Hand-over after the visit to the bar operator

The customer fits out automated cocktail bars and has its own team of installers and technicians. They want a robotic bartender arm: a six-axis robot arm with a surround that finishes it at the counter, and its own shaker. It fetches drinks from dispensers, shakes, and pours in front of guests. Each bar takes two, 40 arms a year.

What it must do:
- Reach 1,101 mm from the turning axis to the wrist centre; carry 10 kg on the tool flange, up to 2 g (200 N).
- Swing through at least 300°, and make a half turn in 1.5 s, stretched and loaded.
- Return to a dispenser within 0.5 mm.
- Hold at least 400 ml in the shaker, closed for shaking and strained for pouring, with no hand touching it. It must know that a glass is there.
- Stay where it is when power fails.

What it meets:
- A steel frame 118 mm below the counter top, open underneath: four M10 on a 180 mm square, with locating pins.
- Tool flange to ISO 9409-1-31.5.
- Their cabinet: six servo drives on 325 V, 24 V, and air at 6 bar in 4 mm tube.

Limits:
- 75 kg complete, for their lifting gear.
- 650 × 480 mm on the counter.
- IP54. Syrup, ice and wet cloths every night; a spill must not run down into the machine.
- Belts, if there are any, must be changeable with the arm on its frame.
- Room for the bar's name, 80 × 20 mm, on both sides of the forearm.

Cost aim: 25,000 euros to build, without the cabinet.

We machine, weld and assemble in house. Our usual suppliers cover plastics moulding and printing, forgings, sheet metal, castings of all kinds, extrusions, spinning, rubber, electronics and drive parts.

---

**Load cases**

At full stretch the flange is about 1,156 mm from the shoulder axis and 1,181 mm from the turning axis. The payload alone asks 98 N × 1.156 m = 113 N·m of the shoulder. With the links, and the shaker on top of the 10 kg, I estimate 290 N·m. A half turn in 1.5 s needs 4π/1.5² = 5.6 rad/s² and a top speed of 240°/s. With an estimated 30 kg·m² that is 168 N·m.

**Decisions**

1. **Link lengths.** The shoulder sits 25 mm forward of the turning axis and 400 mm above the frame. An upper arm of 560 mm and a forearm of 515 mm, offset by 35 mm, give 25 + 560 + 516 = 1,101 mm.

2. **The column forks round the arm.** An arm hung beside the column would be simpler, but one reducer bearing would take the whole side moment, 200 N × 1.156 m = 231 N·m. In a fork, the reducer's rollers and a 100 × 116 × 8 ball bearing stand 136 mm apart and share it as 1.7 kN each. The elbow repeats this one size down.

3. **Strain wave reducers on every axis.** Planetary gears cost less, but 5 arc minutes of backlash is 1.6 mm at 1,101 mm, three times what a dispenser allows.

4. **Shoulder and elbow motors lie inside the arm, on their axes.** Behind its reducer, the 132 mm shoulder motor would reach 244 mm from the middle of the arm. Inside the barrel, the column stays within about 122 mm on each side.

5. **Wrist motors lie in the forearm.** They are 78 mm long and the wrist head is 62 mm wide, so belts carry their torque forward along the forearm's sides.

6. **Torque by axis.** The motor figure is its torque times the ratio, before losses.

| Axis | Needed, N·m | Motor × ratio, N·m | Rated, N·m |
|---|---|---|---|
| 1, turn | 168 | 3.2 × 101 = 323 | 206 |
| 2, shoulder | 290 | 3.2 × 121 = 387 | 290 |
| 3, elbow | 58 from payload, plus forearm | 1.6 × 121 = 194 | 137 |
| 4, roll | 23 | 0.64 × 81 = 52 | 29 |
| 5, bend | 23 | 0.32 × 111 = 36 | 24 |
| 6, flange | 10 | 0.32 × 69 = 22 | 10 |

   Axes 4 and 5 assume 10 kg centred 150 mm ahead of the flange (98 N × 0.23 m), and axis 6 assumes 100 mm off its axis. The first reducer's bearing takes 849 N·m of tilt against an estimated 785. The roll unit takes 187 N·m of tilt. With the payload centred 150 mm ahead of the flange, 200 N × 0.67 m = 134, and at 2 g the forearm's own weight adds an estimated 45, so almost nothing is left. Both tilts rest on estimated weights, so neither bearing is shown to hold: work them out again from weighed links before release, and enlarge the unit that falls short. The upper arm's waist sees under 10 N/mm² at 600 N·m, so stiffness and casting set its walls.

7. **Brakes on all six motors.** The shoulder's gives 4.5 × 121 = 545 N·m, the elbow's 2 × 121 = 242, both well above the load. Axes 4 to 6 give 0.6 × 81 = 49, 0.39 × 111 = 43 and 0.39 × 69 = 27 N·m, against 23, 23 and 10.

8. **Leads inside, shaker hose outside.** Twelve leads and an earth wire rise through a 41 mm sleeve in axis 1, and eight pass a 21 mm sleeve in axis 4. Outside they would catch glasses and collect syrup. Clamps or ties on both sides of axes 1 to 4 keep the joints from pulling on the leads' plugs; the earth wire runs free. Air and signals for the shaker leave a hood on the forearm in one 18 mm hose, because axis 6 is not hollow. The price is range: with the hose fitted, the controller keeps the elbow within −105° to 135° and the flange within half a turn each way.

9. **A stop behind the column.** A wedge keyed into the deck meets a lug on the column half a degree past ±170°, which leaves 340° of swing. Axes 2, 3 and 5 have polyurethane buffers too. Counter and surround limit the shoulder and elbow before their stops do, so the controller keeps the arm within a work space that clears both.

10. **The surround is a tray in two halves.** The column is about 240 mm wide above a 204 mm hole, so a one-piece surround could not pass over it. The upstand round the column ends 100.8 mm above the counter and the rim at 100 mm, with notches down to the tray's floor at 96 mm, so a spill runs out on to the counter.

11. **Two lids on one shaker.** Changing lids at a station would cost time with every drink. Two air actuators swing a plain lid and a strainer with 3 mm holes. The spun stainless vessel is 72.2 mm inside and 112 mm deep, about 450 ml. Two sensors at its foot look for the glass.

12. **Sand castings and printed covers.** If a die costs 60,000 euros, seven for the links come to 420,000, or 10,500 an arm over the first year. That is 42% of the cost aim, and dies could not form the closed hollows without cores. Sand patterns and cores do. Powder printing saves six cover moulds in the same way.

**Making**

- Base, column, upper arm, elbow cheek, elbow housing, forearm, wrist head and seam lugs: A356, sand cast and milled. Paired bearing seats are finished in one clamping.
- Deck, shaker holder, stem block, hose guide and sensor bracket: 6061, milled. Stop block: 7075, milled.
- Motor flanges, carriers, roll hub, caps and hose gland: 6061, turned.
- Surround walls, tops and upstands, tie plate, hatch and connector plate: 5052 sheet, laser cut; the walls are then rolled. Lips: rolled 6063 section.
- Motor plates and lid arms: 304, laser cut. Shafts, tool flange, stem, cartridge and centring sleeve: 303, turned.
- Lids and cable bushes: acetal, turned. Hose clamps: acetal, milled.
- Covers, cable sleeves, harness clamps, neck clamp and lead collars: PA12, printed.
- Vessel: 304, spun. Resolver board, in the base: FR4, made by the electronics supplier.
- Gaskets: silicone sponge, half as thick again as their gap, so squeezed by a third.
- Bought: motors, reducers, bearings, belts, pulleys, mitre gears, seals, valves, actuators, sensors, connectors and zeroing gauges. The reducers of axes 2 to 6 are gear sets housed to order.

**Assembly and service**

1. Screw reducer 1 under the column and the deck to its output. Add belt and motor, draw the harness through, and lower all this on to the base.
2. Fit reducer 2 from inside the fork, then the upper arm and motor flange. Lay the harness through the empty barrel before the motor, bearing and carrier go in.
3. Clamp and plug the harness in the base, then close plate and hatch.
4. Build the elbow the same way. Its right cheek and carrier go on after the motor. Slide the forearm on to the roll hub.
5. Build the wrist head on the bench, slide it into the forearm's fork, then fit wrist motors and belts.
6. Add covers, shaker and hose. Bolt the arm to the frame, close the surround, seal its foot and seams with silicone, drop in the stop block, and zero the axes.

The first belt is reached through the floor hatch, the wrist belts under the forearm's side covers.

**Check against the brief**

- Reach 1,101 mm: met.
- Payload 10 kg: to be tested. The shoulder has no continuous margin with the shaker on top, and cannot lift that load at its top speed. With arm and load at 2 g it needs an estimated 2 × 290 = 580 N·m of its 600 peak, too close to call; its peak and duty cycle must be calculated with the real masses before release, and its reducer and motor must grow if they don't suffice. Axes 4 to 6 and the roll unit's bearing stay within their ratings only if the shaker counts as part of the 10 kg. Even then, at 2 g axis 5 needs 200 N × 0.23 m = 46 N·m, just over its peak of 45. If the customer wants 10 kg besides the shaker, axes 4 to 6 and the roll unit must grow, and with them the elbow and the shoulder; the first reducer's tilt and the 75 kg must then be worked out again. If the shaker is part of the 10 kg, a full load must be centred within 120 mm of the flange: 200 N × 0.20 m = 40 N·m, which leaves 5 for the wrist head's own weight.
- Swing 300°: met, 340°.
- Half turn in 1.5 s: to be tested; 168 N·m of 206, and 240°/s of 300.
- Return within 0.5 mm: to be tested.
- Shaker 400 ml: met, about 450 ml to the brim. Hands-free lids and glass sensing: provided; sealing and sensing to be tested.
- Holding without power: met by calculation. On axes 1, 5 and 6 a belt lies between brake and joint, so a broken belt frees that joint. A cradle must hold the parked arm, wrist and shaker included, before anyone cleans it or opens a belt cover.
- Frame, flange and air: met except for the frame's pins, with four 11 mm holes for M10 on a 180 mm square, M5 threads on a 31.5 mm circle, and a fitting for 4 mm tube. The customer must still confirm size and place of the frame's pins; the base has two 8 mm holes for them. Cabinet: the motors suit its supplies; the data link from the resolvers is to be tested.
- Mass 75 kg: estimated at 60 kg, and nearer 67 kg by drawn volume; to be weighed.
- Counter space: met by the surround, 576 × 428 mm. Missed with the screen, since an arm that reaches 1,181 mm, and some 210 mm more to the shaker's rim, cannot work inside 650 × 480 mm; the customer must find room for it.
- IP54: to be tested. With a plain rim the spill path would have only 0.8 mm between rim and upstand, less than water can stand above an edge. Fourteen notches all round the rim, 30 mm wide and down to the tray's floor, drain it 100.8 − 96 = 4.8 mm below the upstand's top; on a sloping counter the lowest notch lies further below it. The tray's seam and the opening for the stop block rely on sponge seals. The water lands at the surround's foot, so a bead of silicone seals that to the counter and runs up both seams of the wall. It must be renewed whenever the surround is opened.
- Belts: met, but the leads pass through the first one and must be unclamped and unplugged to change it.
- Name: met on both sides, with panels of 96 × 26 mm. The left one sits 55 mm nearer the elbow than the right one, because opposite the right one the hose would cross its lower corner.
- Cost: not costed, so the 25,000 euros aren't shown; parts list and working hours must be priced before release. Sand castings, printed covers and laser-cut sheet serve it.

Open points: the harness coupler in the elbow cheek is sized to its tunnel, and a real one with these contacts is larger, so a coupler that fits is still missing. A real one has to be chosen, and the tunnel through arm and cheek and the room under the elbow cover worked out from it. The reducer supplier must confirm sizes and ratings. A runaway at full speed spends the buffers, and on axis 1 the stop block's screws. Guests and staff stand within reach, so the arm needs a clear screen that withstands this, with a gate that stops the drives and a hatch for drinks whose shutter opens only while the arm is held away from it. It takes counter space.

The model that follows has no screen, no cradle and no coupler of real size. Next:

1. Plan screen and cradle with the customer; both hold up release.
2. Settle the 10 kg, which holds it up too.
3. Choose the coupler and settle its tunnel before the patterns for arm and cheek are made.
4. Spill-test the rim and the surround's foot, also before release.
5. Before release too, weigh the links and work out both bearings' tilt and the shoulder's peak and duty cycle from them, price parts and working hours, and have the customer confirm the frame's pins.

design.py (build123d, millimetres) builds the pieces and their assembly, and ends with product, the parts list, where each made piece names the folder of its shop programs. Its other words: bodies: what moves as one, the first standing still; joins: how the copies of a body hold; joints: a tree, each at 0 in the pose drawn; couples: gears, screws, belts and cables; cables: drawn only; order: each copy with the way it comes from, and how far; show: about six seconds of the product at work; stands: false if it is held, hung or bolted down; mounted: what a wall, door or bench holds; yearly: how many are made in a year; spec: the ratings, loads, sizes and flows of such a product; drives: what moves each axis; tools: tool points with their payload; unit: two parts of one bought reducer or screw. Part 1 of 5:

FILE: design.py
"""Robotic bartender arm: six axes, 1101 mm reach, 10 kg, with its counter surround and a two-lid shaker.

Each link's pieces are drawn in that link's frame: x along the stretched arm, y to its left (the side of the bright caps), z up.
"""

import math
from bisect import bisect
from collections import namedtuple
from functools import cache
from itertools import accumulate

from build123d import *


Holes = namedtuple("Holes", "name places d depth kind clear", defaults=("plain", None))  # kind: plain, tapped, fine, reamed, sunk; clear: counterbore (d, height) above the place
Bore = namedtuple("Bore", "name place top steps")  # steps: (d, floor) along the place's z, from the mouth down
Reducer = namedtuple("Reducer", "name ratio grams od flange body front back pcd n m out opcd on om race hub bore nose track roller gear kind")
Motor = namedtuple("Motor", "name grams size corner pcd m pilot plate stack brake resolver shaft reach bore plugs")  # plugs: radius, angle to each side, depth of the two sockets
Belt = namedtuple("Belt", "pitch width teeth driver driven")
Bearing = namedtuple("Bearing", "d od width grams")
Collar = namedtuple("Collar", "motor r flat lanes pitch")  # flat: under the tie's head; lanes: the leads that pass the motor, pitch degrees apart


def up(x=0, y=0, z=0):
    return Pos(x, y, z)


def down(x=0, y=0, z=0):
    return Pos(x, y, z) * Rot(180, 0, 0)


def left(x=0, y=0, z=0):
    return Pos(x, y, z) * Rot(-90, 0, 0)


def right(x=0, y=0, z=0):
    return Pos(x, y, z) * Rot(90, 0, 0)


def ahead(x=0, y=0, z=0):
    return Pos(x, y, z) * Rot(0, 90, 0)


def astern(x=0, y=0, z=0):
    return Location(Plane((x, y, z), x_dir=(0, -1, 0), z_dir=(-1, 0, 0)))


def polar(r, angle, x=0, y=0):
    return x + r * math.cos(math.radians(angle)), y + r * math.sin(math.radians(angle))


def circle_of(place, pcd, count, start=0):
    return [place * Pos(*polar(pcd / 2, start + 360 * k / count)) for k in range(count)]


def corners_of(place, length, width):
    return [place * Pos(i * length / 2, j * width / 2) for i, j in ((1, 1), (-1, 1), (-1, -1), (1, -1))]


def raised(places, height):
    return [place * Pos(0, 0, height) for place in places]


def aimed(place, target):
    """A place, turned about its z until its x points at the target."""
    return Location(Plane(place.position, x_dir=target.position - place.position, z_dir=Plane(place).z_dir))


def steps(start, *lengths):
    """Corners (r, z) of a stepped round face from start, each step a (diameter, end)."""
    ends = [start, *(end for _, end in lengths)]
    return [(d / 2, z) for (d, end), begin in zip(lengths, ends) for z in (begin, end)]


def facing(joint, end, x, z, high, lean=0):
    """The seat of a buffer that stands square to a link's skin at (x, z) when the link is at this end of its range."""
    return joint * Rot(0, end, 0) * Pos(x, 0, z) * Rot(0, lean, 0) * (up() if end > 0 else down()) * Pos(0, 0, -high - x * math.radians(OVERRUN))


def belt_centres(belt):
    rest = belt.pitch * (belt.teeth - (belt.driver + belt.driven) / 2)
    return (rest + math.sqrt(rest**2 - 2 * (belt.pitch * (belt.driven - belt.driver) / math.pi) ** 2)) / 4


# ---- Standards and fits
PITCH = {2.5: 0.45, 3: 0.5, 4: 0.7, 5: 0.8, 6: 1.0, 8: 1.25}
FINE_PITCH = 1.0
CLEARANCE = {2.5: 2.9, 3: 3.4, 4: 4.5, 5: 5.5, 6: 6.6, 8: 9, 10: 11}
COUNTERBORE = {2.5: 5.3, 3: 6.5, 4: 8, 5: 9.5, 6: 11, 8: 15}
SUNK_HEAD = 2.24  # ISO 10642 head, in thread diameters
FIT = 0.04  # off a spigot that slides into its H7 bore
SNUG = 0.01  # off an h5 spigot that lines up two bearings
TIGHT = 0.02  # on a bearing's journal
DOWEL_SLIP, DOWEL_SLOT = 0.02, 1  # of two dowels, one slips into a reamed hole, the other into a slot that points at it and is so much longer than wide
FLOAT = 0.5  # round a bearing carrier's pilot, and between its shoulder and the bearing
SPONGE = 1.5  # a gasket's free thickness over its gap: squeezed by a third
STOP_PAD = 2.4  # on a screw's hole: the pad that stands on the metal through the gasket
LIP_SQUEEZE = 0.6  # a seal's lip under its shaft
LEAD = 0.5  # lead-in chamfer
EDGE_BREAK = 0.3  # on machined edges that a hand meets
SEAM = 0.5  # between neighbouring covers and plates
DRAFT, CAST_BLEND, NECK_BLEND = 1.5, 3, 6
NAME_PANEL = (96, 26, 0.8)  # sunk in upper arm and belt covers

# ---- Axes
SUNK = 118  # mounting face below the counter
SHOULDER_X, SHOULDER_Z = 25, 400
UPPER_ARM, ELBOW_OFFSET, FOREARM, WRIST = 560, 35, 515, 80
POSE = {"A1": 167, "A2": -76, "A3": 66.5, "A4": -52, "A5": -24, "A6": 57}
# The bare arm's ranges. The hose loops round the forearm's root: with it fitted, the controller keeps A3 within -105 to 135, and A6 within half a turn each way
RANGE = {"A1": (-170, 170), "A2": (-190, 45), "A3": (-120, 156), "A4": (-185, 185), "A5": (-120, 120), "A6": (-350, 350)}

# ---- Bought drive units, with their own input bearings; the reducers of A2 to A6 are short-cup gear sets that their supplier houses to order
# A reducer's depths count back from its output face, a motor's from its mounting face.
REDUCER_PARTS = {"reducer housing": "grey steel", "reducer rollers": "bright steel", "reducer seal": "black rubber", "reducer output": "bright steel", "wave generator": "bright steel"}
MOTOR_PARTS = {"case": "black paint", "stator": "copper", "bearings": "bright steel", "brake": "zinc steel", "resolver": "copper", "rotor": "bright steel"}
REDUCER = {
    "A1": Reducer("hollow unit 40, oil-filled, 206 N m, tilting moment 849 N m", 80, (4070, 200, 6, 2090, 1080), 175, (16, 30), 140, 4, 70, 158, 12, 6, 118, 88, 12, 6, 30, 55, 46, 35, 124, 6, 101.6, "hollow"),
    "A2": Reducer("slim unit 40, oil-filled, 315 N m average, 765 N m momentary", 120, (2100, 90, 4, 1160, 700), 135, (4, 43), 100, 4, 49, 120, 12, 5, 94, 83, 12, 6, 24, 32, 19, 3, 101, 4.5, 101.6, "closed"),
    "A3": Reducer("slim unit 32, 151 N m average, 445 N m momentary", 120, (1250, 60, 2, 580, 470), 112, (2, 33), 88, 2, 39, 100, 12, 5, 78, 62, 12, 5, 17, 25, 14, 12, 78, 4, 81.3, "closed"),
    "A4": Reducer("high-torque hollow unit 20, 44 N m, tilting moment 187 N m", 80, (640, 50, 2, 400, 230), 89, (6, 19), 76, 4, 42, 83, 12, 3, 70, 62, 16, 3, 19, 38, 30, -1, 70, 3.5, 50.8, "through"),
    "A5": Reducer("flat unit 17, 27 N m average, 55 N m momentary", 100, (135, 8, 1, 93, 67), 62, (5, 11), 48, 1, 20, 55, 8, 3, 41, 33, 8, 3, 10, 13, 8, -4, 41, 2, 43.2, "flat"),
    "A6": Reducer("high-torque shaft unit 14, 10 N m", 80, (120, 2, 0.5, 124, 105), 53, (8, 14), 42, 2, 32, 47, 8, 2.5, 37, 31.5, 8, 2.5, 14, 8, 0, -6, 37, 1, 35.6, "shaft"),
}
MOTOR = {
    "80": Motor("1 kW, 3.2 N m, brake 4.5 N m", (600, 1000, 43, 540, 150, 1100), 80, 104, 90, 5, 70, 8, 72, (66, 108), (50, 132), 19, 40, 0, (37, 60, 110)),
    "60": Motor("600 W, 1.6 N m, brake 2 N m", (320, 385, 23, 250, 70, 505), 60, 80, 70, 4, 50, 7, 58, (50, 90), (40, 110), 14, 30, 0, (28, 60, 92)),
    "60 hollow": Motor("hollow shaft, 200 W, 0.64 N m, brake 0.6 N m", (275, 300, 40, 135, 32, 370), 60, 80, 70, 4, 50, 7, 48, (56, 68), (50, 82), 30, 64, 25, (29, 25, 78)),
    "60 flat": Motor("flat, 100 W, 0.32 N m, brake 0.39 N m", (270, 215, 10, 115, 60, 120), 60, 80, 70, 4, 50, 6, 38, (50, 58), (44, 78), 8, 12.5, 0, (25, 90, 72)),
}
MOTOR_PILOT_LENGTH, MOTOR_END_WALL = 2.5, 6
OUTPUT_SPIGOT, SEAT_LIP, SUNK_SCREW = 3, 10, {"A2": 40, "A3": 35}  # reducers 2 and 3 go in from the fork and are screwed to a lip under the cap
SOCKET = (8, 10, 14)  # of a motor's keyed plug, straight or angled
BELT = {"A1": Belt(5, 15, 90, 40, 50), "A5": Belt(3, 6, 100, 20, 22), "A6": Belt(3, 6, 162, 28, 24)}
PULLEY_FLANGE, PULLEY_PLAY = 1, 1
KEY, KEY_PLAY = {14: (5, 2), 19: (6, 2.5)}, 0.3  # DIN 6885, by shaft: width, height above the shaft; the keys are h9, and slide into keyways of D10
FLAT = {8: 3, 30: 14, 55: 26}  # on small and hollow shafts, from the axis
SET_SCREW = {5: (5, 5), 3: (3, 4)}  # in a hub, by belt pitch: thread, length
BEARING = {"A2": Bearing(100, 116, 8, 130), "A3": Bearing(80, 100, 10, 150), "A5": Bearing(40, 52, 7, 32), "688": Bearing(8, 16, 5, 4)}
R1, R2, R3, R4, R5, R6 = REDUCER.values()
M80, M60, M60H, M60F = MOTOR.values()

# ---- End stops and zeroing gauges
OVERRUN = 0.5  # degrees from the end of a range to its polyurethane buffer
BUFFER, STOP_BUFFER = (19, 15, 6, 8), (19, 6, 5, 4.5)  # of axes 5 and 1: diameter, height, stud and its length
BUFFER_PAD, BUFFER_PAD_HIGH, BUFFER_PAD_SEAT = {"A2": (24, 70, 54), "A3": (20, 44, 32)}, 10, 3.5  # length, width, between the screws
ZERO = {"A2": -90, "A3": 90}  # where a gauge's pin drops into its notch; the other axes at 0
GAUGE_THREAD, GAUGE_HEAD, GAUGE_SEAT, GAUGE_WAY, GAUGE_PIN = (8, 7), (12, 3), 14, 6.5, 3
GAUGE_REACH = {"long": 54, "middle": 20, "short": 8.5}  # from the seat to the tip of the pin at rest
NOTCH, NOTCH_LONG, NOTCH_FLOOR = 1.1, 5, 0.2  # a vee of 90 degrees

# ---- Harness clamps
COMB, COMB_WAY, COMB_BOLTS, COMB_SEAT = (61, 9, 25), (45, 15.5, 15), 52.5, 19
COMB_AT = {"base": right(-69, 66, 52) * Rot(0, 0, 90), "column": right(-12, -76, 318) * Rot(0, 0, 180), "arm": right(501, -72, 10) * Rot(0, 0, 90)}
LANE_D, LANE_PITCH = (6, 5, 5, 5, 5, 5, 5, 5, 4, 4, 5, 7), 7.2  # twelve leads in two rows
LANES = {"A2": (11, 1), "A3": (0, 10), "A4": (3, 2), "A5": (4, 5), "A6": (7, 6), "tool": (8, 9)}  # power and resolver; air and fieldbus
PAST_ELBOW = sorted(lane for axis in ("A4", "A5", "A6", "tool") for lane in LANES[axis])
PAST_SHOULDER = sorted([*PAST_ELBOW, *LANES["A3"]])
COLLAR = {"A2": Collar(M80, 40, 34, PAST_SHOULDER, 10.2), "A3": Collar(M60, 31.5, 26, PAST_ELBOW, 11.8)}
COLLAR_FLOOR, COLLAR_WALL, COLLAR_SADDLE, LEAD_GRIP = 3, 2, 7, 0.5
ELBOW_LEADS = 120  # degrees round motor 3 from the neck
TIE_STRAP, TIE_HEAD, TIE_LIP = (3.6, 1.2), (4.6, 6.4, 3.8), 1  # width and thickness; its head; what keeps it from sliding off
NUT_M3 = (3, 5.5, 2.4)  # ISO 4032

# ---- Base, under the counter
FOOT, FOOT_THICK, FOOT_BOLTS, FOOT_CORNER = 210, 18, 180, 15
BASE_R, BASE_TAIL, BASE_HALF, BASE_TOP, BASE_WALL, BASE_FLOOR = 96, -205, 72, 183, 8, 9
BASE_BOSS = 24
DECK_BOLTS = [*(polar(121, a) for a in (28, -28)), (-138, 92), (-138, -92)]
DECK_DOWELS, DECK_DOWEL, DECK_DOWEL_DEEP = [polar(104, 28), (-138, -76)], (8, 20), 9
DECK_SLOT = aimed(*(down(x, y, BASE_TOP) for x, y in DECK_DOWELS[::-1]))
DECK_TOP, DECK_R, A1_FACE = 201, 110, 188
DECK_BOSS, DECK_BOSS_Z, DECK_SCREW_Z = 160, 174, 180.5  # under the sunk reducer
PANEL_X, PANEL_Z, PANEL, PANEL_THICK, PANEL_WINDOW, GASKET = -212, 98, (122, 156), 3.04, (96, 130), 2
PANEL_BOLTS = [(x, y) for x in (-56, 56) for y in (-68, 0, 68)]
GASKET_WIDE = 4
HATCH_X, HATCH, HATCH_WINDOW, HATCH_DEEP = -56, (230, 140), (200, 109), 3.3  # in the floor, for the belt and motor of axis 1
HATCH_BOLTS = [*((x, y) for x in (-90, -30, 30, 90) for y in (-63.5, 63.5)), (-109, 0), (109, 0)]
POWER_AT, POWER_CUTOUT, POWER_BOLTS, POWER_FLANGE, POWER_GASKET = (0, -42), (56, 28), (68, 24), (76, 38), 1
POWER_PLUG, POWER_PLUGS = (12, 10, 20), [(x, y) for x in (6.5, -6.5, -19.5, 19.5) for y in (6, -6)]  # on its inner face: six motors and two earth leads
DATA_AT, DATA_THREAD, AIR_AT, AIR_THREAD, EARTH_AT = (-26, -8), 20, (8, -8), 12, (38, 0)
EARTH_LUG = (0.8, 13)  # thickness, reach
BOARD, BOARD_Y, BOARD_BOLTS, STANDOFF = (92, 56, 1.6), 35, (82, 46), 8
BOARD_CORNER, BOARD_SUPPLY, BOARD_PLUGS = 3, (40, 0), [(x, y) for y in (22, -22) for x in (-22, 0, 22)]
A1_MOTOR_X, A1_PLATE, A1_PLATE_THICK, A1_POSTS, SPACER, A1_BELT_Z = -belt_centres(BELT["A1"]), (96, 116), 6.35, (64, 100), 30, 164
BELT_TAKE_UP = 4
A1_SLEEVE, A4_SLEEVE = (45, 41, 114, 56), (24, 21, 166, 32)  # seat, bore, length, bolt circle
SLEEVE_FLANGE, SLEEVE_PLAY, SLEEVE_SCREWS, REAR_TAP_DEEP = 3, 0.4, 3, 6
NECK_CLAMP_PCD, TROUGH_LONG = 60, {"neck": 10, "roll": 38}  # at each end of A4 a tie holds the leads in a trough
TROUGH_D, TROUGH_OPEN, TROUGH_EDGE, TROUGH_FLAT = 25, 9, 3, 9  # across; how long it is open; its edges and the tie, from the axis
STOP_SPAN, STOP_FOOT, STOP_TOP, STOP_BOLTS = (114, 158), DECK_TOP - 3, 242, (-134, -149)  # a wedge behind the column, keyed into the deck
STOP_ANGLE, STOP_BUFFER_AT, STOP_LUG_WIDE = RANGE["A1"][1] + OVERRUN, (122, 231), 16
BASE_GAUGE_R, BASE_GAUGE_ANGLE, BASE_GAUGE_Z = 94, -28, 256  # in the column's wall beside the front buffer, aimed at the deck
DECK_NOTCH = Rot(0, 0, BASE_GAUGE_ANGLE) * up(BASE_GAUGE_R, 0, DECK_TOP)
TIE_BOLTS = [(-162, -62), (-162, 62)]
BASE_HOLES = [
    Holes("deck screws", [up(x, y, BASE_TOP) for x, y in DECK_BOLTS], 8, 19, "tapped"),
    Holes("hold-down bolts", corners_of(down(), FOOT_BOLTS, FOOT_BOLTS), CLEARANCE[10], FOOT_THICK + 1),
    Holes("deck dowels", [up(x, y, BASE_TOP) for x, y in DECK_DOWELS], DECK_DOWEL[0], 12, "reamed"),
    Holes("locating pins", [down(*DECK_BOLTS[k]) for k in (0, 3)], 8, 12, "reamed"),
    Holes("hatch screws", [down(HATCH_X + x, y, HATCH_DEEP) for x, y in HATCH_BOLTS], 4, 8, "tapped"),
    Holes("connector plate screws", [astern(PANEL_X, 0, PANEL_Z) * Pos(*at) for at in PANEL_BOLTS], 4, 9, "tapped"),
]
BASE_CLAMP_HOLES = Holes("harness clamp screws", circle_of(COMB_AT["base"] * down(z=-7), COMB_BOLTS, 2), CLEARANCE[3], 8, clear=(COUNTERBORE[3], 4))
DECK_BORES = [
    Bore("reducer pilot", up(), DECK_TOP, [(R1.pcd + 14, A1_FACE + R1.flange[0] - R1.m - 1), (R1.body + 3, A1_FACE + R1.front - 1), (R1.out, A1_FACE), (R1.hub + 5, DECK_BOSS_Z - 1)]),
    Bore("room for the motor shaft", down(A1_MOTOR_X), -BASE_TOP, [(M80.shaft + 11, -BASE_TOP - 5)]),
]
DECK_HOLES = [
    Holes("deck screws", [up(x, y, BASE_TOP + 9) for x, y in DECK_BOLTS], CLEARANCE[8], 10, clear=(COUNTERBORE[8], 9)),
    Holes("dowel", [down(*DECK_DOWELS[0], BASE_TOP)], DECK_DOWEL[0] + DOWEL_SLIP, DECK_DOWEL_DEEP, "reamed"),
    Holes("output screws", circle_of(down(z=DECK_SCREW_Z), R1.opcd, R1.on), CLEARANCE[R1.om], A1_FACE - DECK_SCREW_Z + 1, clear=(COUNTERBORE[R1.om], DECK_SCREW_Z - DECK_BOSS_Z)),
    Holes("motor plate screws", corners_of(down(A1_MOTOR_X, 0, BASE_TOP), *A1_POSTS), 6, 11, "tapped"),
    Holes("stop block screws", [up(x, 0, STOP_FOOT) for x in STOP_BOLTS], 8, 18, "tapped"),
    Holes("tie plate screws", [up(x, y, DECK_TOP) for x, y in TIE_BOLTS], 5, 11, "tapped"),
]
STOP_FLANK = STOP_LUG_WIDE / 2 + STOP_BUFFER[1]  # from the middle of the lug as it meets the buffer
STOP_HOLES = [Holes("screws", [up(x, 0, STOP_TOP) for x in STOP_BOLTS], CLEARANCE[8], STOP_TOP - STOP_FOOT + 1)]
STOP_BUFFERS = Holes("buffers", [Rot(0, 0, way * STOP_ANGLE) * side(STOP_BUFFER_AT[0], way * STOP_FLANK, STOP_BUFFER_AT[1]) for way, side in ((1, right), (-1, left))], STOP_BUFFER[2], 5.7, "tapped")

# ---- Surround, on the counter; its metal and how the halves are tied
SURROUND_R, SURROUND_STRAIGHT, SURROUND_HIGH, SURROUND_SHEET, SURROUND_SEAM = 200, 148, 100, 1.9, 0.3
TOP_Z, TOP_THICK, TOP_HOLE_R = 93, 3.04, 102
RIM_NOTCH, RIM_NOTCH_ANGLES = 30, (15, 45, 75)  # drains through the rim, down to the tray's floor: width, and places on each quarter turn; one more is on the straight
UPSTAND_R, UPSTAND_HIGH = 110, 4.76  # round the column, higher than the rim and its notches: a spill runs out on to the counter
LIP = [(0, 0), (14, 0), (14, 2), (2, 18), (0, 18)]
LUG_ANGLE, LUG_HUMP, LUG_CREST, LUG_SEAT = 9, 18, 3.5, 13  # at the seam the lip swells to a hump: degrees each side, rise, width on top, under the screw's head
LUG_X, LUG_Z = SURROUND_R + 7, 18
TIE_R, TIE_ANGLE, TIE_THICK, TIE_SPACER = 196, 33, 4.76, SUNK + TOP_Z - DECK_TOP
TOP_GASKET = 1  # sponge under the tie plate
SEAM_SKIRT = 1.5  # of the seam's seals, under the top
SEAM_SEALS = {"front": (TOP_HOLE_R, SURROUND_R), "middle": (SEAM - STOP_SPAN[0], -TOP_HOLE_R), "rear": (-SURROUND_R - SURROUND_STRAIGHT, -STOP_SPAN[1] - SEAM)}
V_RING = [(-0.3, 3), (5.8, -LIP_SQUEEZE), (6.5, 0.3), (1.8, 3.4), (4, 4), (4, 8), (-0.3, 8)]  # from the column's foot and the face it runs on; pushed down to suit, its lip follows 1.5 up or down

# ---- Column: a flared round body (z, centre x, radius), trimmed by the side outline of its cheeks
COLUMN_ROWS = [(203, 0, 100), (245, 0, 100), (270, 0, 101), (295, 2, 105), (320, 8, 114), (345, 16, 126), (370, 22, 135), (400, 25, 141), (445, 25, 143), (495, 25, 143)]
COLUMN_FOOT, COLUMN_GAP, HEAD_R = COLUMN_ROWS[0][0], 67, 86
CHEEK_BACK = [(-73, 385), (-86, 330), (-100, 270), (-125, 195)]
CHEEK_FRONT = [(135, 195), (112, 235), (82, 266), (72, 296), (83, 332)]
LEFT_CHEEK = [(COLUMN_GAP, 0), (84, 3), (102, 10), (120, 21)]  # y, and how far the outline has drawn in
DOME_LEAN = 12  # the right cheek and its cover, in rows from the shoulder down: back, front, depth, fullness
DOME_ROWS = [(0, -HEAD_R, HEAD_R, 55, 3.6), (8, -HEAD_R, HEAD_R - 0.2, 55, 3.6), (34, -85.5, 79, 54, 3.6), (69, -84.5, 68, 51, 3.5), (99, -83, 65, 46, 3.2), (125, -80, 70, 39, 2.8), (155, -71, 81, 30, 2.2), (185, -55, 92, 24, 2)]
COLUMN_FLOOR = [(-130, 287), (-60, 298), (0, 301), (30, 294), (66, 274), (100, 253), (130, 245)]
COLUMN_ROOM, COLUMN_ROOM_R = [(-95, 240), (-95, 278), (-62, 282), (-50, 290), (-4, 295), (28, 286), (50, 267), (76, 248), (76, 240)], 90
COLUMN_WINDOW_AT, COLUMN_WINDOW = (-12, 278), (66, 28)
STOP_LUG, STOP_LUG_ROOT = [(92, 229.5), (108, 229.5), (112, 221), (130, 221), (130, 231), (104, 251), (92, 251)], (99, 238.5, 20, 19, 34)  # it reaches over the V-ring, and its top slopes under the lowered arm
SHOULDER_CAP_Y, SHOULDER_CAP, A2_FACE = 116, 128, 63
COVER_Y, COVER_FOOT, COVER_WALL = 76, 240, 3.5
COLUMN_EARTH = right(37, -COVER_Y, COLUMN_WINDOW_AT[1]) * Rot(0, 0, -90)
COVER_NEST = Rot(0, 0, 45)  # the cover stands across the corners of the powder bed
COVER_UPPER = [*(polar(73, a, SHOULDER_X, SHOULDER_Z) for a in (-26, 23, 67, 114, 164)), (-58, 360)]
COVER_LOWER = [(-65, 305), (-48, 254), (46, 254), (56, 305)]
GAUGE_LUG, SHOULDER_GAUGE_R, SHOULDER_GAUGE_ANGLE, SHOULDER_GAUGE_Y = 22, HEAD_R - 1, 135, 87
SHOULDER_GAUGE = polar(SHOULDER_GAUGE_R, SHOULDER_GAUGE_ANGLE, SHOULDER_X, SHOULDER_Z)
PAD, PAD_BOLTS, COLUMN_PAD = (52, 24), 20, left(0, 96, 274)  # oval seats for accessories
CARRIER = {"A2": (133, 117, 125, 90), "A3": (100, 84, 92, 72)}  # flange, pilot, bolt circle, bore
CARRIER_FLANGE, CARRIER_SCREWS, BUSH_WALL, BARB, BARB_LONG = 5, 6, 2, 0.4, 2.5
A1_SEAT = A1_FACE + R1.flange[1]
COLUMN_BORES = [
    Bore("reducer 1 seat", down(), -COLUMN_FOOT, [(R1.od + 2, -A1_SEAT), (R1.body, -A1_FACE - R1.back - 1)]),
    Bore("cap seat", left(SHOULDER_X, 0, SHOULDER_Z), SHOULDER_CAP_Y, [(R2.body, SHOULDER_CAP_Y - SEAT_LIP - 4)]),
    Bore("reducer 2 seat", right(SHOULDER_X, 0, SHOULDER_Z), -COLUMN_GAP, [(R2.od + 1, SEAT_LIP - SHOULDER_CAP_Y)]),
    Bore("carrier seat", right(SHOULDER_X, 0, SHOULDER_Z), COVER_Y, [(CARRIER["A2"][1], COLUMN_GAP - 1)]),
]
COLUMN_HOLES = [
    Holes("reducer 1 screws", circle_of(down(z=A1_SEAT), R1.pcd, R1.n, 180 / R1.n), R1.m, 13, "tapped"),
    Holes("reducer 2 screws", circle_of(left(SHOULDER_X, SHOULDER_CAP_Y, SHOULDER_Z), R2.pcd, R2.n, 180 / R2.n), R2.m, SEAT_LIP + 2, "tapped"),
    Holes("ways for them and their driver", circle_of(right(SHOULDER_X, -COVER_Y, SHOULDER_Z), R2.pcd, R2.n, 180 / R2.n), 9, COVER_Y - COLUMN_GAP + 1),
    Holes("carrier screws", circle_of(right(SHOULDER_X, -COVER_Y, SHOULDER_Z), CARRIER["A2"][2], CARRIER_SCREWS), 4, 11, "tapped"),
    Holes("cover screws", [right(x, -COVER_Y, z) for x, z in COVER_UPPER + COVER_LOWER], 4, 11, "tapped"),
    Holes("gauge cartridge", [left(SHOULDER_GAUGE[0], SHOULDER_GAUGE_Y - 2, SHOULDER_GAUGE[1])], GAUGE_THREAD[0], 20, "fine", (GAUGE_SEAT, 17)),
    Holes("accessory seat", circle_of(COLUMN_PAD, PAD_BOLTS, 2), 4, 6, "tapped"),
    Holes("harness clamp screws", circle_of(COMB_AT["column"], COMB_BOLTS, 2), 3, 6.8, "tapped"),
    Holes("earth screw", [COLUMN_EARTH], 4, 8.5, "tapped"),
    Holes("blanking screws", [astern(-96.5, 0, 233.5), astern(-97, 0, 273), right(0, -96.5, 232.5)], 5, 10, "tapped", (11, 5)),
]
SHOULDER_BUFFERS = [facing(Pos(SHOULDER_X, 0, SHOULDER_Z), end, x, z, BUFFER_PAD_HIGH, lean) for end, (x, z, lean) in zip(RANGE["A2"], ((120, 77.4, 4.5), (125, -51.3, -11)))]
COLUMN_BUFFERS = Holes("buffers", [hole for pad in SHOULDER_BUFFERS for hole in circle_of(pad, BUFFER_PAD["A2"][2], 2, 90)], 4, 7.6, "tapped")
BASE_GAUGE = DECK_NOTCH * Pos(0, 0, BASE_GAUGE_Z - DECK_TOP)
BASE_GAUGE_HOLES = [Holes("gauge cartridge", [BASE_GAUGE], GAUGE_THREAD[0], 9, "fine"), Holes("gauge way", [DECK_NOTCH * down(z=COLUMN_FOOT - DECK_TOP)], GAUGE_WAY, BASE_GAUGE_Z - COLUMN_FOOT - 6)]

# ---- Upper arm: x, right and left side, front and back, half width of the flat band, fall of the facets beside it, corner radii at back and front
ARM_ROWS = [
    (0, -65, 65, -86, 86, 46, 2, 4, 4), (14, -65, 65, -85, 86, 45, 2, 4, 4), (45, -64, 64, -76, 84, 38, 4, 4, 6), (100, -62, 62, -57, 79, 26, 6, 5, 12),
    (150, -59, 59, -47, 75, 22, 7, 5, 15), (200, -57, 57, -41, 71, 21, 7, 5, 16), (280, -58, 57, -37, 67, 21, 7, 5, 16), (340, -66, 63, -38, 66, 28, 7, 5, 15),
    (400, -80, 75, -42, 66, 44, 7, 5, 12), (450, -90, 86, -50, 66, 56, 7, 4, 8), (500, -94, 93, -59, 66, 63, 7, 4, 5), (545, -95, 95, -65.5, 66, 64, 7, 3, 3), (UPPER_ARM, -95, 95, -66, 66, 64, 7, 3, 3),
]
ARM_ROOM = [(30, -47, 46, -66, 70), (100, -52, 50, -46, 68), (150, -51, 51, -36, 64), (200, -49, 49, -30, 60), (250, -46, 49, -27, 58), (295, -34, 50, -26, 56), (350, -34, 55, -28, 55), (410, -34, 62, -30, 56)]
ARM_ROOM_CORNER, ARM_BARREL_ROOM, ARM_WALL_Y, ARM_BOSS_Y = 12, 77, 51, -49
FORK_GAP, FORK_ROOT, FORK_FULL, SCOOP_R = 61, 420, 495, 62
CHEEK_X, CHEEK_Y, CHEEK_FACE, CHEEK_FLOOR = 302, -42, 88, 70
CHEEK_BOLTS = [(340, -50, 48), (340, -50, -18), (418, -60, 48), (418, -60, -21)]
CHEEK_DOWELS, CHEEK_DOWEL, CHEEK_DOWEL_DEEP = [(318, 0), (394, 51)], (6, 16), 7
CHEEK_DOWEL_AT = [left(x, CHEEK_Y, z) for x, z in CHEEK_DOWELS]
CHEEK_SLOT = aimed(*CHEEK_DOWEL_AT[::-1])
TUNNEL_AT, TUNNEL, TUNNEL_ANGLE = (425, -56, 14), (150, 16, 46), -22  # cable way through the cheek
TUNNEL_MOUTH_X, TUNNEL_MOUTH, IN_TUNNEL = 390, 62, Pos(TUNNEL_AT) * Rot(0, 0, TUNNEL_ANGLE)
COUPLER, COUPLER_AT, COUPLER_FOOT = (16, 14, 44), IN_TUNNEL * Pos(38, 0), (40, 1, 40)  # each half; it parts the harness under the elbow cover
COUPLER_BOLTS = circle_of(right(20, TUNNEL[1] / 2), 33, 2, 90)
COUPLER_HOLES = Holes("coupler screws", [COUPLER_AT * at for at in COUPLER_BOLTS], 3, 6, "tapped")
ELBOW_CAP_Y, ELBOW_CAP, A3_FACE = 92, 110, 49
CAP_SPIGOT, CAP_RIM, CAP_HIGH, CAP_DISH, CAP_FLOOR, CAP_STEP = 3, 3, 6, (52, 22), 2, 1.5
EGG = [*(polar(60, a, UPPER_ARM) for a in range(-120, 91, 30)), (510, 57), (465, 48), (441, 22), (456, -10), (492, -35)]
EGG_RIM_BOLTS = (-100, -40, 20, 80)  # degrees round the elbow; their counterbores are open to the rim
EGG_BOLTS = [*(polar(55.5, a, UPPER_ARM) for a in EGG_RIM_BOLTS), (508, 49), (449, 21), (494, -28)]
EGG_DOME, EGG_RIM, EGG_SEAT, EGG_GASKET, SHELL = [(0, 0), (8, 1.5), (14, 6), (18, 14), (20, 26)], 11, 6, 1, 2.5
ELBOW_GAUGE, ELBOW_GAUGE_Y = (UPPER_ARM + 66, 0), 82
ARM_PADS = [left(125, 57, 6) * Rot(0, 0, 90), left(460, 83, 4) * Rot(0, 0, 90)]
ARM_PANELS = [up(115), down(150)]
A2_BEARING_Y, A3_BEARING_Y = 54, 49
MOTOR_FLANGE = {"A2": (13, 50, 40), "A3": (12, 40, 30)}  # thickness, spigot, bore
BARREL_LAND, BARREL_FACED = 150, 100  # a land on each flank, and how far they are faced: the arm passes the output's spigot with 1 to spare
ARM_BORES = [
    Bore("pilot of output and motor flange", left(), A2_FACE, [(MOTOR_FLANGE["A2"][1], ARM_WALL_Y - 4)]),
    Bore("shoulder bearing seat", right(), A2_FACE, [(128, A2_BEARING_Y + BEARING["A2"].width), (BEARING["A2"].od + FIT, A2_BEARING_Y), (112, 40)]),
    Bore("motor flange seat", right(), -ARM_WALL_Y + 4, [(M80.corner + 3, -ARM_WALL_Y)]),
    Bore("cap seat", left(UPPER_ARM), ELBOW_CAP_Y, [(R3.body, ELBOW_CAP_Y - SEAT_LIP - 4)]),
    Bore("reducer 3 seat", right(UPPER_ARM), -FORK_GAP, [(R3.od + 1, SEAT_LIP - ELBOW_CAP_Y)]),
]
ARM_HOLES = [
    Holes("output screws", circle_of(left(y=A2_FACE), R2.opcd, R2.on), CLEARANCE[R2.om], 16),
    Holes("reducer 3 screws", circle_of(left(UPPER_ARM, ELBOW_CAP_Y), R3.pcd, R3.n, 180 / R3.n), R3.m, SEAT_LIP + 2, "tapped"),
    Holes("cheek screws", [right(x, CHEEK_Y, z) for x, _, z in CHEEK_BOLTS], 8, 14, "tapped"),
    Holes("cheek dowels", [right(x, CHEEK_Y, z) for x, z in CHEEK_DOWELS], CHEEK_DOWEL[0], 10, "reamed"),
    Holes("gauge cartridge", [left(ELBOW_GAUGE[0], ELBOW_GAUGE_Y - 2, ELBOW_GAUGE[1])], GAUGE_THREAD[0], 21, "fine", (GAUGE_SEAT, 14)),
    Holes("accessory seats", [hole for pad in ARM_PADS for hole in circle_of(pad, PAD_BOLTS, 2)], 4, 6, "tapped"),
]
ELBOW_BUFFERS = [facing(Pos(UPPER_ARM, 0, 0), end, x, ELBOW_OFFSET + z, BUFFER_PAD_HIGH) for end, (x, z) in zip(RANGE["A3"], ((110, 49.2), (152, -49.8)))]
ARM_BUFFERS = Holes("buffers", [hole for pad in ELBOW_BUFFERS for hole in circle_of(pad, BUFFER_PAD["A3"][2], 2, 90)], 4, 7.6, "tapped")
ARM_NOTCH = Rot(0, -SHOULDER_GAUGE_ANGLE - ZERO["A2"], 0) * left(SHOULDER_GAUGE_R, 61)
CHEEK_BORES = [Bore("carrier seat", right(UPPER_ARM), CHEEK_FACE, [(CARRIER["A3"][0] + 2, CHEEK_FLOOR), (CARRIER["A3"][1], FORK_GAP - 1)])]
CHEEK_HOLES = [
    Holes("short screws", [right(*at) for at in CHEEK_BOLTS[:2]], CLEARANCE[8], 9, clear=(20, 20)),
    Holes("long screws", [right(*at) for at in CHEEK_BOLTS[2:]], CLEARANCE[8], 19, clear=(20, 28)),
    Holes("dowel", CHEEK_DOWEL_AT[:1], CHEEK_DOWEL[0] + DOWEL_SLIP, CHEEK_DOWEL_DEEP, "reamed"),
    Holes("carrier screws", circle_of(right(UPPER_ARM, -CHEEK_FLOOR), CARRIER["A3"][2], CARRIER_SCREWS, 30), 4, 11, "tapped"),
    Holes("cover screws", [right(x, -CHEEK_FACE, z) for x, z in EGG_BOLTS], 3, 7, "tapped"),
    Holes("harness clamp screws", circle_of(COMB_AT["arm"], COMB_BOLTS, 2), 3, 6.8, "tapped"),
]

# ---- Elbow housing: a barrel, and a neck of rows x, y0, y1, z0, z1, fullness
ELBOW_R, ELBOW_HALF, ELBOW_ROOM_R, ELBOW_WALL_Y, ELBOW_BOSS_Y = 66, 59, 57, 39, -44
NECK_END, A4_FACE = 98, 88
NECK_ROWS = [(-48, -20, 20, -10, 36, 2.2), (-30, -38, 38, -30, 62, 2.4), (0, -48, 48, -42, 78, 2.6), (35, -52, 52, -40, 85, 2.5), (70, -50, 50, -22, 85, 2.2), (NECK_END + 3, -49, 49, -14, 84, 2)]
ROLL_GAUGE_X, ROLL_GAUGE_Z = 87.5, 85.5  # behind the lip seal, over the roll hub
ELBOW_NOTCH = Rot(0, -ZERO["A3"], 0) * left(ELBOW_GAUGE[0] - UPPER_ARM, ELBOW_HALF - 2)
NECK_PAD, NECK_PAD_SIZE = left(80, 51, ELBOW_OFFSET) * Rot(0, 0, 90), (38, 18)
ELBOW_BORES = [
    Bore("pilot of output and motor flange", left(), ELBOW_HALF, [(R3.od + 2, A3_FACE), (MOTOR_FLANGE["A3"][1], ELBOW_WALL_Y - 4)]),
    Bore("elbow bearing seat", right(), ELBOW_HALF, [(BEARING["A3"].od - TIGHT, A3_BEARING_Y), (94, 40)]),
    Bore("motor flange seat", right(), -ELBOW_WALL_Y + 4, [(M60.corner + 3, -ELBOW_WALL_Y)]),
    Bore("reducer 4 seat", ahead(z=ELBOW_OFFSET), NECK_END, [(R4.od + 1, A4_FACE - R4.flange[1]), (R4.body, A4_FACE - R4.back - SLEEVE_FLANGE - 3)]),
]
ELBOW_HOLES = [
    Holes("output screws", circle_of(left(y=A3_FACE), R3.opcd, R3.on), CLEARANCE[R3.om], 14),
    Holes("reducer 4 screws", circle_of(ahead(A4_FACE - R4.flange[1], 0, ELBOW_OFFSET), R4.pcd, R4.n, 180 / R4.n), R4.m, 8, "tapped"),
    Holes("gauge cartridge", [up(ROLL_GAUGE_X, 0, ROLL_GAUGE_Z)], GAUGE_THREAD[0], 8, "fine", (GAUGE_SEAT, 4)),
    Holes("accessory seat", circle_of(NECK_PAD, PAD_BOLTS, 2), 4, 4, "tapped"),
]

# ---- Forearm: rows x, y0, y1, z0, z1, fullness
FOREARM_START = NECK_END + 1
FOREARM_ROWS = [
    (FOREARM_START - 3, -49, 49, -49, 49, 2), (122, -49.5, 49.5, -49.5, 49.5, 2), (165, -52, 55, -50, 46, 2.9), (240, -56, 62, -51, 44, 3.4), (335, -60, 68, -50, 43, 3.6),
    (400, -60, 65, -46, 42, 3.8), (460, -58, 59, -41, 40, 4), (500, -57, 57, -39, 39, 4), (FOREARM, -57, 57, -39, 39, 4),
]
FOREARM_ROOM = [(126, -33, 33, -41, 35), (170, -40, 34, -42, 36), (240, -46, 34, -43, 36), (300, -46, 34, -43, 36), (355, -34, 34, -42, 35), (400, -34, 34, -39, 35), (430, -34, 34, -36, 34)]
FOREARM_ROOM_CORNER, FOREARM_SIDE, WRIST_GAP, WRIST_ROOT = 16, 40, 32, 452
HUB_D, HUB_END, HUB_SCREW_X, HUB_SCREW_R = 85, 130, 116, 49.5
HUB_TRACK, HUB_SKIRT, HUB_SEAT = 75, 3, 33.6  # where the lip seal runs; over the reducer's output; under the output screws
PLINTH_X, PLINTH, PLINTH_Z, PLINTH_CORNER = 260, (198, 80), 50, 5
HOOD_ROWS = [(160, 38, 91), (162, 40, 93), (358, 40, 114), (360, 38, 112)]  # x, half width, top
HOOD_BOLTS, HOSE_D, HOSE_Z = (164, 68), 18, 74
HOOD_NICHE = (13, 17)  # above the rear and front screws' seats: from here up their counterbores are open to the flank
GROMMET, HOSE_GRIP = (22, 27, 4), 0.6  # hole, flange, wall; what grommet and clamp squeeze the hose by
EXHAUST, EXHAUST_AT = (8, 12, GROMMET[2]), ahead(HOOD_ROWS[0][0], -22, 61)  # lets the valves' air out of the hood and no water in
VALVE_X, VALVES, VALVE_BOLTS, MODULE_X, MODULE, MODULE_BOLTS = 318, (66, 40, 42), 56, 204, (52, 40, 12), 42
HOOD_WAY_X, HOOD_WAY = 272, 22
COVER_SPAN = {"cable": (142, 260), "left": (260 + SEAM, 560), "right": (344, 560)}  # the left side in two lengths that fit the printer
WRIST_BOLT_R = 31
COVER_PANELS = {"left": left(360), "right": right(415)}  # the left one keeps clear of the hose
COVER_BOLTS = {
    "cable": [(160, 22), (160, -28), (245, 34), (245, -40)],
    "left": [(325, 34), (325, -40), (432, 32), (432, -34), (FOREARM, WRIST_BOLT_R), (FOREARM, -WRIST_BOLT_R), (FOREARM + WRIST_BOLT_R, 0)],
    "right": [(355, 33), (355, -39), (432, 32), (432, -34), (FOREARM, WRIST_BOLT_R), (FOREARM, -WRIST_BOLT_R), (FOREARM + WRIST_BOLT_R, 0)],
}
COVER_SEAT, COVER_BOSS, COVER_GASKET = 5, 10, 1
GASKET_WINDOW, GASKET_WINDOW_HIGH = {"cable": (170, 252), "left": (290, 541), "right": (370, 541)}, 53
CLAMP, CLAMP_Y, CLAMP_BOLTS, HOSE_MOUTH = (38, 12, 24), 63, 27, 2  # half a hose clamp: length, height, width; its seat is flared at both ends
INSERT = (4, 6)  # hole and length of an M3 insert
WRIST_MOTOR_DROP = 1  # degrees from the wrist axis, to the middle of the forearm's room
WRIST_MOTOR = {axis: Pos(FOREARM, 0, 0) * Rot(0, -WRIST_MOTOR_DROP, 0) * side(-belt_centres(BELT[axis]), way * FOREARM_SIDE) for axis, side, way in (("A5", right, -1), ("A6", left, 1))}
WRIST_PLATE, WRIST_PLATE_THICK, WRIST_PLATE_BOLTS = (88, 44), 3.42, (75, 35)
WRIST_BELT_Y = 48
MOTOR_WINDOW, TAIL_ROOM = (M60F.size + BELT_TAKE_UP + 1, M60F.size + 2), 4
SIDE_WINDOWS = [  # for the two motors, for the plugs of A4, and for those of A5
    *((place, *MOTOR_WINDOW) for place in WRIST_MOTOR.values()), (left(211, FOREARM_SIDE, -3), 82, 43), (left(391, FOREARM_SIDE, -2), 68, 60)]
WINDOW_CORNER = 7
FOREARM_SEATS = [(142, 45.5), (442, 39)]  # two pairs of round seats for accessories
WRIST_GAUGE_R, GAUGE_PLUG = 33, (14, 18, SHELL)  # under a plug in the left cover: hole, flange, wall
GAUGE_PLUG_AT = right(FOREARM - WRIST_GAUGE_R, 57.5)
HUB_SCREWS = [Rot(22.5 + 45 * k, 0, 0) * up(HUB_SCREW_X, 0, HUB_SCREW_R) for k in range(8)]
CENTRING_SLEEVE, CENTRING_SLEEVE_Y = (20, 14, 13), 42  # it slides out with the stub shaft
CENTRING_FLANGE, CENTRING_FLANGE_Y = (40, 2), 38.5  # under the output screws, over the dowels
WRIST_DOWEL, WRIST_DOWEL_PCD, WRIST_DOWEL_DEEP, DOWEL_THREAD = (5, 12), 30, 7, (3, 6)  # DIN 7979 D, drawn out by its thread
FOREARM_BORES = [
    Bore("roll hub seat", astern(), -FOREARM_START, [(HUB_D, -HUB_END)]),
    Bore("wrist bearing seat", left(FOREARM), FOREARM_SIDE, [(BEARING["A5"].od + FIT, WRIST_GAP - 3)]),
    Bore("centring sleeve seat", right(FOREARM), FOREARM_SIDE, [(CENTRING_FLANGE[0] + 1, CENTRING_FLANGE_Y), (CENTRING_SLEEVE[0], WRIST_GAP - 3)]),
]
FOREARM_HOLES = [
    Holes("hub screws", HUB_SCREWS, CLEARANCE[5], 8, "sunk", (SUNK_HEAD * 5, 0.5)),
    Holes("output screws", circle_of(right(FOREARM, -CENTRING_FLANGE_Y), R5.opcd, R5.on), CLEARANCE[R5.om], 9),
    Holes("output dowels", circle_of(right(FOREARM, -CENTRING_FLANGE_Y), WRIST_DOWEL_PCD, 2, 180 / R5.on), WRIST_DOWEL[0], 9, "reamed"),
    Holes("cable cover screws", [left(x, FOREARM_SIDE, z) for x, z in COVER_BOLTS["cable"]], 3, 8, "tapped"),
    Holes("left cover screws", [left(x, FOREARM_SIDE, z) for x, z in COVER_BOLTS["left"]], 3, 5.75, "tapped"),
    Holes("right cover screws", [right(x, -FOREARM_SIDE, z) for x, z in COVER_BOLTS["right"]], 3, 5.75, "tapped"),
    Holes("motor 5 plate screws", corners_of(WRIST_MOTOR["A5"], *WRIST_PLATE_BOLTS), 3, 8, "tapped"),
    Holes("motor 6 plate screws", corners_of(WRIST_MOTOR["A6"], *WRIST_PLATE_BOLTS), 3, 8, "tapped"),
    Holes("hood screws", corners_of(up(PLINTH_X, 0, PLINTH_Z), *HOOD_BOLTS), 3, 7, "tapped"),
    Holes("valve block screws", circle_of(up(VALVE_X, 0, PLINTH_Z), VALVE_BOLTS, 2), 3, 7, "tapped"),
    Holes("module screws", circle_of(up(MODULE_X, 0, PLINTH_Z), MODULE_BOLTS, 2), 3, 7, "tapped"),
    Holes("air and signal way", [up(HOOD_WAY_X, 0, PLINTH_Z)], HOOD_WAY, 16),
    Holes("accessory seats", [up(x, y, z) for x, z in FOREARM_SEATS for y in (-12, 12)], 4, 5, "tapped", (12, 5)),
    Holes("gauge cartridge", [left(FOREARM - WRIST_GAUGE_R, FOREARM_SIDE)], GAUGE_THREAD[0], 10.5, "fine"),
]

# ---- Wrist
HEAD_BARREL_R, HEAD_HALF, NOSE_D, NOSE_END, A6_FACE = 35, 31, 60, 70, 66
FOREARM_BUFFERS = Holes("buffers", [facing(Pos(FOREARM, 0, 0), end, 55, -math.copysign(NOSE_D / 2, end), BUFFER[1]) for end in RANGE["A5"]], BUFFER[2], 9.5, "tapped", (BUFFER[0] + 1, BUFFER[1]))
BEVEL_ROOM, BEVEL_TEETH, BEVEL_MODULE, BEVEL_BACK, SHAFT_D = 26, 20, 1, 19, 8
HEAD_FLOOR = 8  # of reducer 5's seat: deep enough to meet the bore of axis 6 in a blunt edge
CARTRIDGE_PCD, CARTRIDGE_SEAT, BEVEL_SCREW = 32, 6, 14
SHAFT_BEARING_SEAT = BEARING["688"].od - TIGHT / 2  # N7
SHAFT_END, SHAFT_FLAT = FOREARM_SIDE + M60F.reach, FLAT[SHAFT_D]
CROSS_SHAFT_START, STUB_SHAFT_START = 8, 15
STUB_JOURNAL, STUB_BEARING_SEAT = SHAFT_D + 0.009, BEARING["688"].od + 0.005  # m5 and H6: only the turning rings are tight, and lose 7 um of their play
STUB_COLLAR = (SHAFT_D + 2.4, WRIST_BELT_Y - (BELT["A5"].width + PULLEY_PLAY) / 2 - PULLEY_FLANGE)  # between bearing and pulley: diameter, end
FLANGE_D, FLANGE_PCD, FLANGE_RECESS, FLANGE_PIN = 40, 31.5, 20, 5  # ISO 9409-1-31.5, seven M5
SEAL = {"A4": (HUB_TRACK, R4.od + 1, 6), "A6": (FLANGE_D, R6.od + 1, 5)}
FACE_SEAL, FACE_SEAL_ROOM = (61.6, 2.62), 2.3  # X-ring AS568-143 between head and fork, round reducer 5
HUB_NOTCH, HEAD_NOTCH = up(ROLL_GAUGE_X, 0, HUB_TRACK / 2), left(-WRIST_GAUGE_R, HEAD_HALF)

NOSE_MARK, FLANGE_MARK = ahead(NOSE_END, 0, 1.5 - NOSE_D / 2), up((FLANGE_D + NOTCH_LONG) / 2 - 0.2)  # axis 6 is zeroed by bringing these two in line
HEAD_BORES = [
    Bore("reducer 5 seat", right(), HEAD_HALF, [(FACE_SEAL[0] + 2 * FACE_SEAL[1], WRIST_GAP - FACE_SEAL_ROOM), (R5.od + 0.4, WRIST_GAP - R5.flange[1]), (R5.body, HEAD_FLOOR)]),
    Bore("cartridge seat", left(), HEAD_HALF, [(BEVEL_ROOM, -13)]),
    Bore("reducer 6 seat", ahead(), NOSE_END, [(R6.od + 1, A6_FACE - R6.flange[1]), (R6.body, A6_FACE - R6.back - 0.5), (BEVEL_ROOM - 2, 4)]),
]
HEAD_HOLES = [
    Holes("reducer 5 screws", circle_of(right(y=R5.flange[1] - WRIST_GAP), R5.pcd, R5.n, 180 / R5.n), R5.m, 7, "tapped"),
    Holes("cartridge screws", circle_of(left(y=HEAD_HALF), CARTRIDGE_PCD, 4, 45), 2.5, 7, "tapped"),
    Holes("reducer 6 screws", circle_of(ahead(A6_FACE - R6.flange[1]), R6.pcd, R6.n, 180 / R6.n), R6.m, 5, "tapped"),
]

# ---- Shaker, drawn upright about the middle of its foot
CUP_D, CUP_HIGH, VESSEL_D, VESSEL_FLOOR, VESSEL_SHEET, VESSEL_CORNER = 80, 138, 74, 26, 0.91, 10
WING_ANGLE, WING_REACH, WING_WIDE, WING_HIGH, WING_CORNER = 142, 92, 42, 85, 8
WELL_D, WELL_FLOOR, STEM_BORE = 50, 12, (14, 62)  # holder and stem are drilled out for lightness
WEB_HIGH = 120  # the wings' step between cup and actuators
HINGE_R, HINGE_Z, LID_OPEN = 66, 150, 90
ACTUATOR, ACTUATOR_CORNER, ACTUATOR_FOOT, ACTUATOR_BOLTS = (30, 28), 7, 48, 14
TONGUE, TONGUE_BOLTS = (22, 12, 10), (9, 17)
LID_D, LID_THICK, LID_SEAL, ARM_THICK = 76, 11, (82, 6), 6.35  # seal: outside, and height on the lid, whose rim it hooks over
LID_RIM, LID_NECK, RIM_BEND = 4.5, 73, 1
BULB, BULB_WALL, BULB_DROP = 6.8, 1, 3.3  # the seal's hollow bead: the vessel's flange squeezes it by 1.6 mm, with about 20 N
STRAINER_D, STRAINER_HIGH, STRAINER_RINGS, STRAINER_HOLE = 52, 28, ((0, 1), (12, 6), (24, 12), (36, 12)), 3
LID_BOLTS = {"plain": [(-12, 0), (12, 0)], "strainer": [(32, -7), (32, 7)]}
STEM_AT, STEM_TILT, STEM_LONG, STEM_D, STEM_FLANGE, STEM_SPIGOT = (-159, 0, 65), 28, 66, 20, (50, 6), (14, 16)
STEM = Pos(STEM_AT) * Rot(0, -STEM_TILT, 0) * ahead()  # the tool flange's face, seen from the shaker
BLOCK_WIDE, BLOCK_FRONT, BLOCK_TOP, BLOCK_WALL, BLOCK_BOLTS = 30, -64, 116, 13, [(-73, -8), (-73, 8)]
CROSS_SCREW = (STEM * Pos(0, 0, STEM_LONG + STEM_SPIGOT[1] / 2)).position
GUIDE_THICK, GUIDE_FOOT, GUIDE_HOLE_X, GUIDE_Y = 14, (-111, -80), -146, 47  # cranked past the flange, so that the hose arches to the gland on three diameters
HOSE_ARCH = 191
DUCT_X, DUCT_D, LEAD_SLOT = -52, 19, (8, 10.5)
GLAND_D, GLAND_HIGH, GLAND_SOCKET, GLAND_PORT, GLAND_PORT_Z = 23, 36, 9, 12, 9  # on the duct; the hose is bonded into its socket
GLAND_INSERT, GLAND_TUBES, GLAND_LEADS = (16, 6), 2.3, 5.8  # seals the hose's end round four tubes and four leads
BRACKET_THICK, BRACKET_FRONT, BRACKET_HALF, SENSOR_Y, SENSOR_D = 16, 58, 25, 15, 12


# ---- Shared features
LOW = (Align.CENTER, Align.CENTER, Align.MIN)
SLOPE = math.tan(math.radians(DRAFT))


def broken(points, size=LEAD):
    """An anticlockwise section (r, z) with its square outside corners chamfered."""
    out = []
    for before, here, after in zip(points[-1:] + points[:-1], points, points[1:] + points[:1]):
        come, go = Vector(here) - Vector(before), Vector(after) - Vector(here)
        if size and here[0] > 0 and come.normalized().cross(go.normalized()).Z > 0.99:
            out += [tuple(Vector(here) - come.normalized() * size)[:2], tuple(Vector(here) + go.normalized() * size)[:2]]
        else:
            out.append(here)
    return out


def turned(outside, inside=None, size=LEAD):
    """The half section of a turned piece from its outer and inner corners, both listed upward."""
    return broken(outside + (inside or [(0, outside[0][1]), (0, outside[-1][1])])[::-1], size)


def spun(section):
    """The solid that a half section (r, z) sweeps about z."""
    return Solid.revolve(Face(Wire.make_polygon([(r, 0, z) for r, z in section])), 360, Axis.Z)


def thread_pitch(holes):
    return FINE_PITCH if holes.kind == "fine" else PITCH[holes.d]


def pilot_drill(holes):
    """Diameter and full depth of the drill that opens these holes."""
    if holes.kind in ("tapped", "fine"):
        return round(holes.d - thread_pitch(holes) + 0.001, 2 if holes.d < 3 else 1), holes.depth + 2 * thread_pitch(holes)
    return (round(holes.d - (0.2 if holes.d <= 13 else 0.5), 1), holes.depth + 1) if holes.kind == "reamed" else (holes.d, holes.depth)


def drill(*groups):
    """Cuts groups of holes, each with its drill point, from the piece being built."""
    tools = []
    for holes in groups:
        d, depth = pilot_drill(holes)
        wall = steps(0, (holes.d, -holes.depth), (d, -depth)) if d < holes.d else steps(0, (d, -depth))
        if holes.kind == "sunk":
            wall[0] = (d / 2, (d - holes.clear[0]) / 2)
        if holes.clear:
            wall = steps(holes.clear[1], (holes.clear[0], 0)) + wall
        tool = spun([(0, wall[0][1]), *wall, (0, -depth - 0.3 * d)])
        tools += [place * tool for place in holes.places]
    add(tools, mode=Mode.SUBTRACT)


def bore(*bores):
    """Cuts stepped bores, each step with its lead-in, from the piece being built."""
    for seat in bores:
        wall, top = [], seat.top
        for d, floor in seat.steps:
            wall += [(d / 2 + LEAD, top), (d / 2, top - LEAD), (d / 2, floor)]
            top = floor
        wall[0] = (wall[0][0] + LEAD, seat.top + LEAD)
        add(seat.place * spun([(0, seat.top + LEAD), *wall, (0, top)]), mode=Mode.SUBTRACT)


def slab(x=(-900, 900), y=(-900, 900), z=(-900, 900)):
    return Solid.make_box(x[1] - x[0], y[1] - y[0], z[1] - z[0], Plane((x[0], y[0], z[0])))


def rod(place, d, start, end, end_d=None):
    """A cylinder or cone along a place's z."""
    return place * spun([(0, start), (d / 2, start), ((end_d or d) / 2, end), (0, end)])


def rounded(corners):
    """A closed outline through corners (point, radius)."""
    edges, ends = [], []
    points = [Vector(point) for point, _ in corners]
    for before, here, after, (_, radius) in zip(points[-1:] + points[:-1], points, points[1:] + points[:1], corners):
        back, on = (before - here).normalized(), (after - here).normalized()
        half = math.radians(back.get_angle(on)) / 2
        ends.append((here + back * (radius / math.tan(half)), here + (back + on).normalized() * (radius / math.sin(half) - radius) if radius else None, here + on * (radius / math.tan(half))))
    for (start, middle, end), following in zip(ends, ends[1:] + ends[:1]):
        edges += [Edge.make_three_point_arc(start, middle, end)] if middle else []
        edges.append(Edge.make_line(end, following[0]))
    return Wire(edges)


def oblong(length, width, radius):
    return Face(rounded([((i * length / 2, j * width / 2), radius) for i, j in ((1, 1), (-1, 1), (-1, -1), (1, -1))]))


def prism(place, face, start, end):
    return place * Pos(0, 0, start) * Solid.extrude(face, (0, 0, end - start))


def even(rows, count):
    """Rows at even steps, on curves that pass through the given ones and never overshoot them."""
    spans = [math.hypot(b[0] - a[0], max(abs(v - u) for u, v in zip(a[1:5], b[1:5]))) for a, b in zip(rows, rows[1:])]
    rates = [[(v - u) / h for u, v in zip(a, b)] for a, b, h in zip(rows, rows[1:], spans)]
    slopes = [rates[0], *([2 * p * q / (p + q) if p * q > 0 else 0 for p, q in zip(a, b)] for a, b in zip(rates, rates[1:])), rates[-1]]
    run, out = [0, *accumulate(spans)], []
    for i in range(count - 1):
        s = i * run[-1] / (count - 1)
        k = bisect(run, s) - 1
        t, h = (s - run[k]) / spans[k], spans[k]
        out.append([(1 + 2 * t) * (1 - t) ** 2 * a + t * (1 - t) ** 2 * h * p + t * t * (3 - 2 * t) * b + t * t * (t - 1) * h * q for a, b, p, q in zip(rows[k], rows[k + 1], slopes[k], slopes[k + 1])])
    return [*out, rows[-1]]


def arch(x, y0, y1, base, top, fullness):
    """Half a superellipse across x, from y1 over the top to y0, leaning in by the draft."""
    y, half, high = (y0 + y1) / 2, (y1 - y0) / 2, top - base
    lean, turns = SLOPE * abs(high), [k * math.pi / 400 for k in range(401)]
    rise = [abs(math.sin(t)) ** (2 / fullness) if 0 < k < 400 else 0 for k, t in enumerate(turns)]
    fine = [(x, y + (half - lean * r) * math.copysign(abs(math.cos(t)) ** (2 / fullness), math.cos(t)), base + high * r) for t, r in zip(turns, rise)]
    run = [0, *accumulate(math.dist(a, b) for a, b in zip(fine, fine[1:]))]
    spots = [(bisect(run, run[-1] * k / 12) - 1, run[-1] * k / 12) for k in range(1, 12)]
    points = [Vector(fine[0]), *(Vector(fine[i]) + (Vector(fine[i + 1]) - Vector(fine[i])) * ((s - run[i]) / (run[i + 1] - run[i])) for i, s in spots), Vector(fine[-1])]
    return Edge.make_spline(points, [Vector(0, -lean, way * high).normalized() * (run[-1] / 12) for way in (1, -1)], parameters=list(range(13)), scale=False)


def oval_section(x, y0, y1, z0, z1, fullness, mid=0):
    return Wire([arch(x, y0, y1, mid, z1, fullness), arch(x, y0, y1, mid, z0, fullness)])


def facet_section(x, y0, y1, z0, z1, band, fall, back_r, front_r):
    """The upper arm's section: a flat band at back and front, a facet each side of it, and drafted flanks."""
    def half(z, edge, radius):
        lean = SLOPE * abs(edge)
        return [((x, y1 - lean, edge), radius), ((x, band, z), 25), ((x, -band, z), 25), ((x, y0 + lean, edge), radius)]
    return rounded([((x, y1, 0), 0), *half(z1, z1 - fall, back_r), ((x, y0, 0), 0), *half(z0, z0 + fall, front_r)[::-1]])


def limb(sections, barrels):
    """A loft along x. Each end in barrels (0 or -1) is closed by its own section, swung about the joint's axis."""
    faces = list(Solid.make_loft(sections).faces())
    for end in barrels:
        x = sections[end].vertices()[0].X
        faces = [face for face in faces if any(abs(corner.X - x) > 0.01 for corner in face.vertices())]
        faces += [Face.revolve(edge, 180, Axis((x, 0, 0), (0, 1 if end else -1, 0))) for edge in sections[end].edges() if (edge @ 0.5).Z > 0]
    return Solid(Shell(faces)).fix()
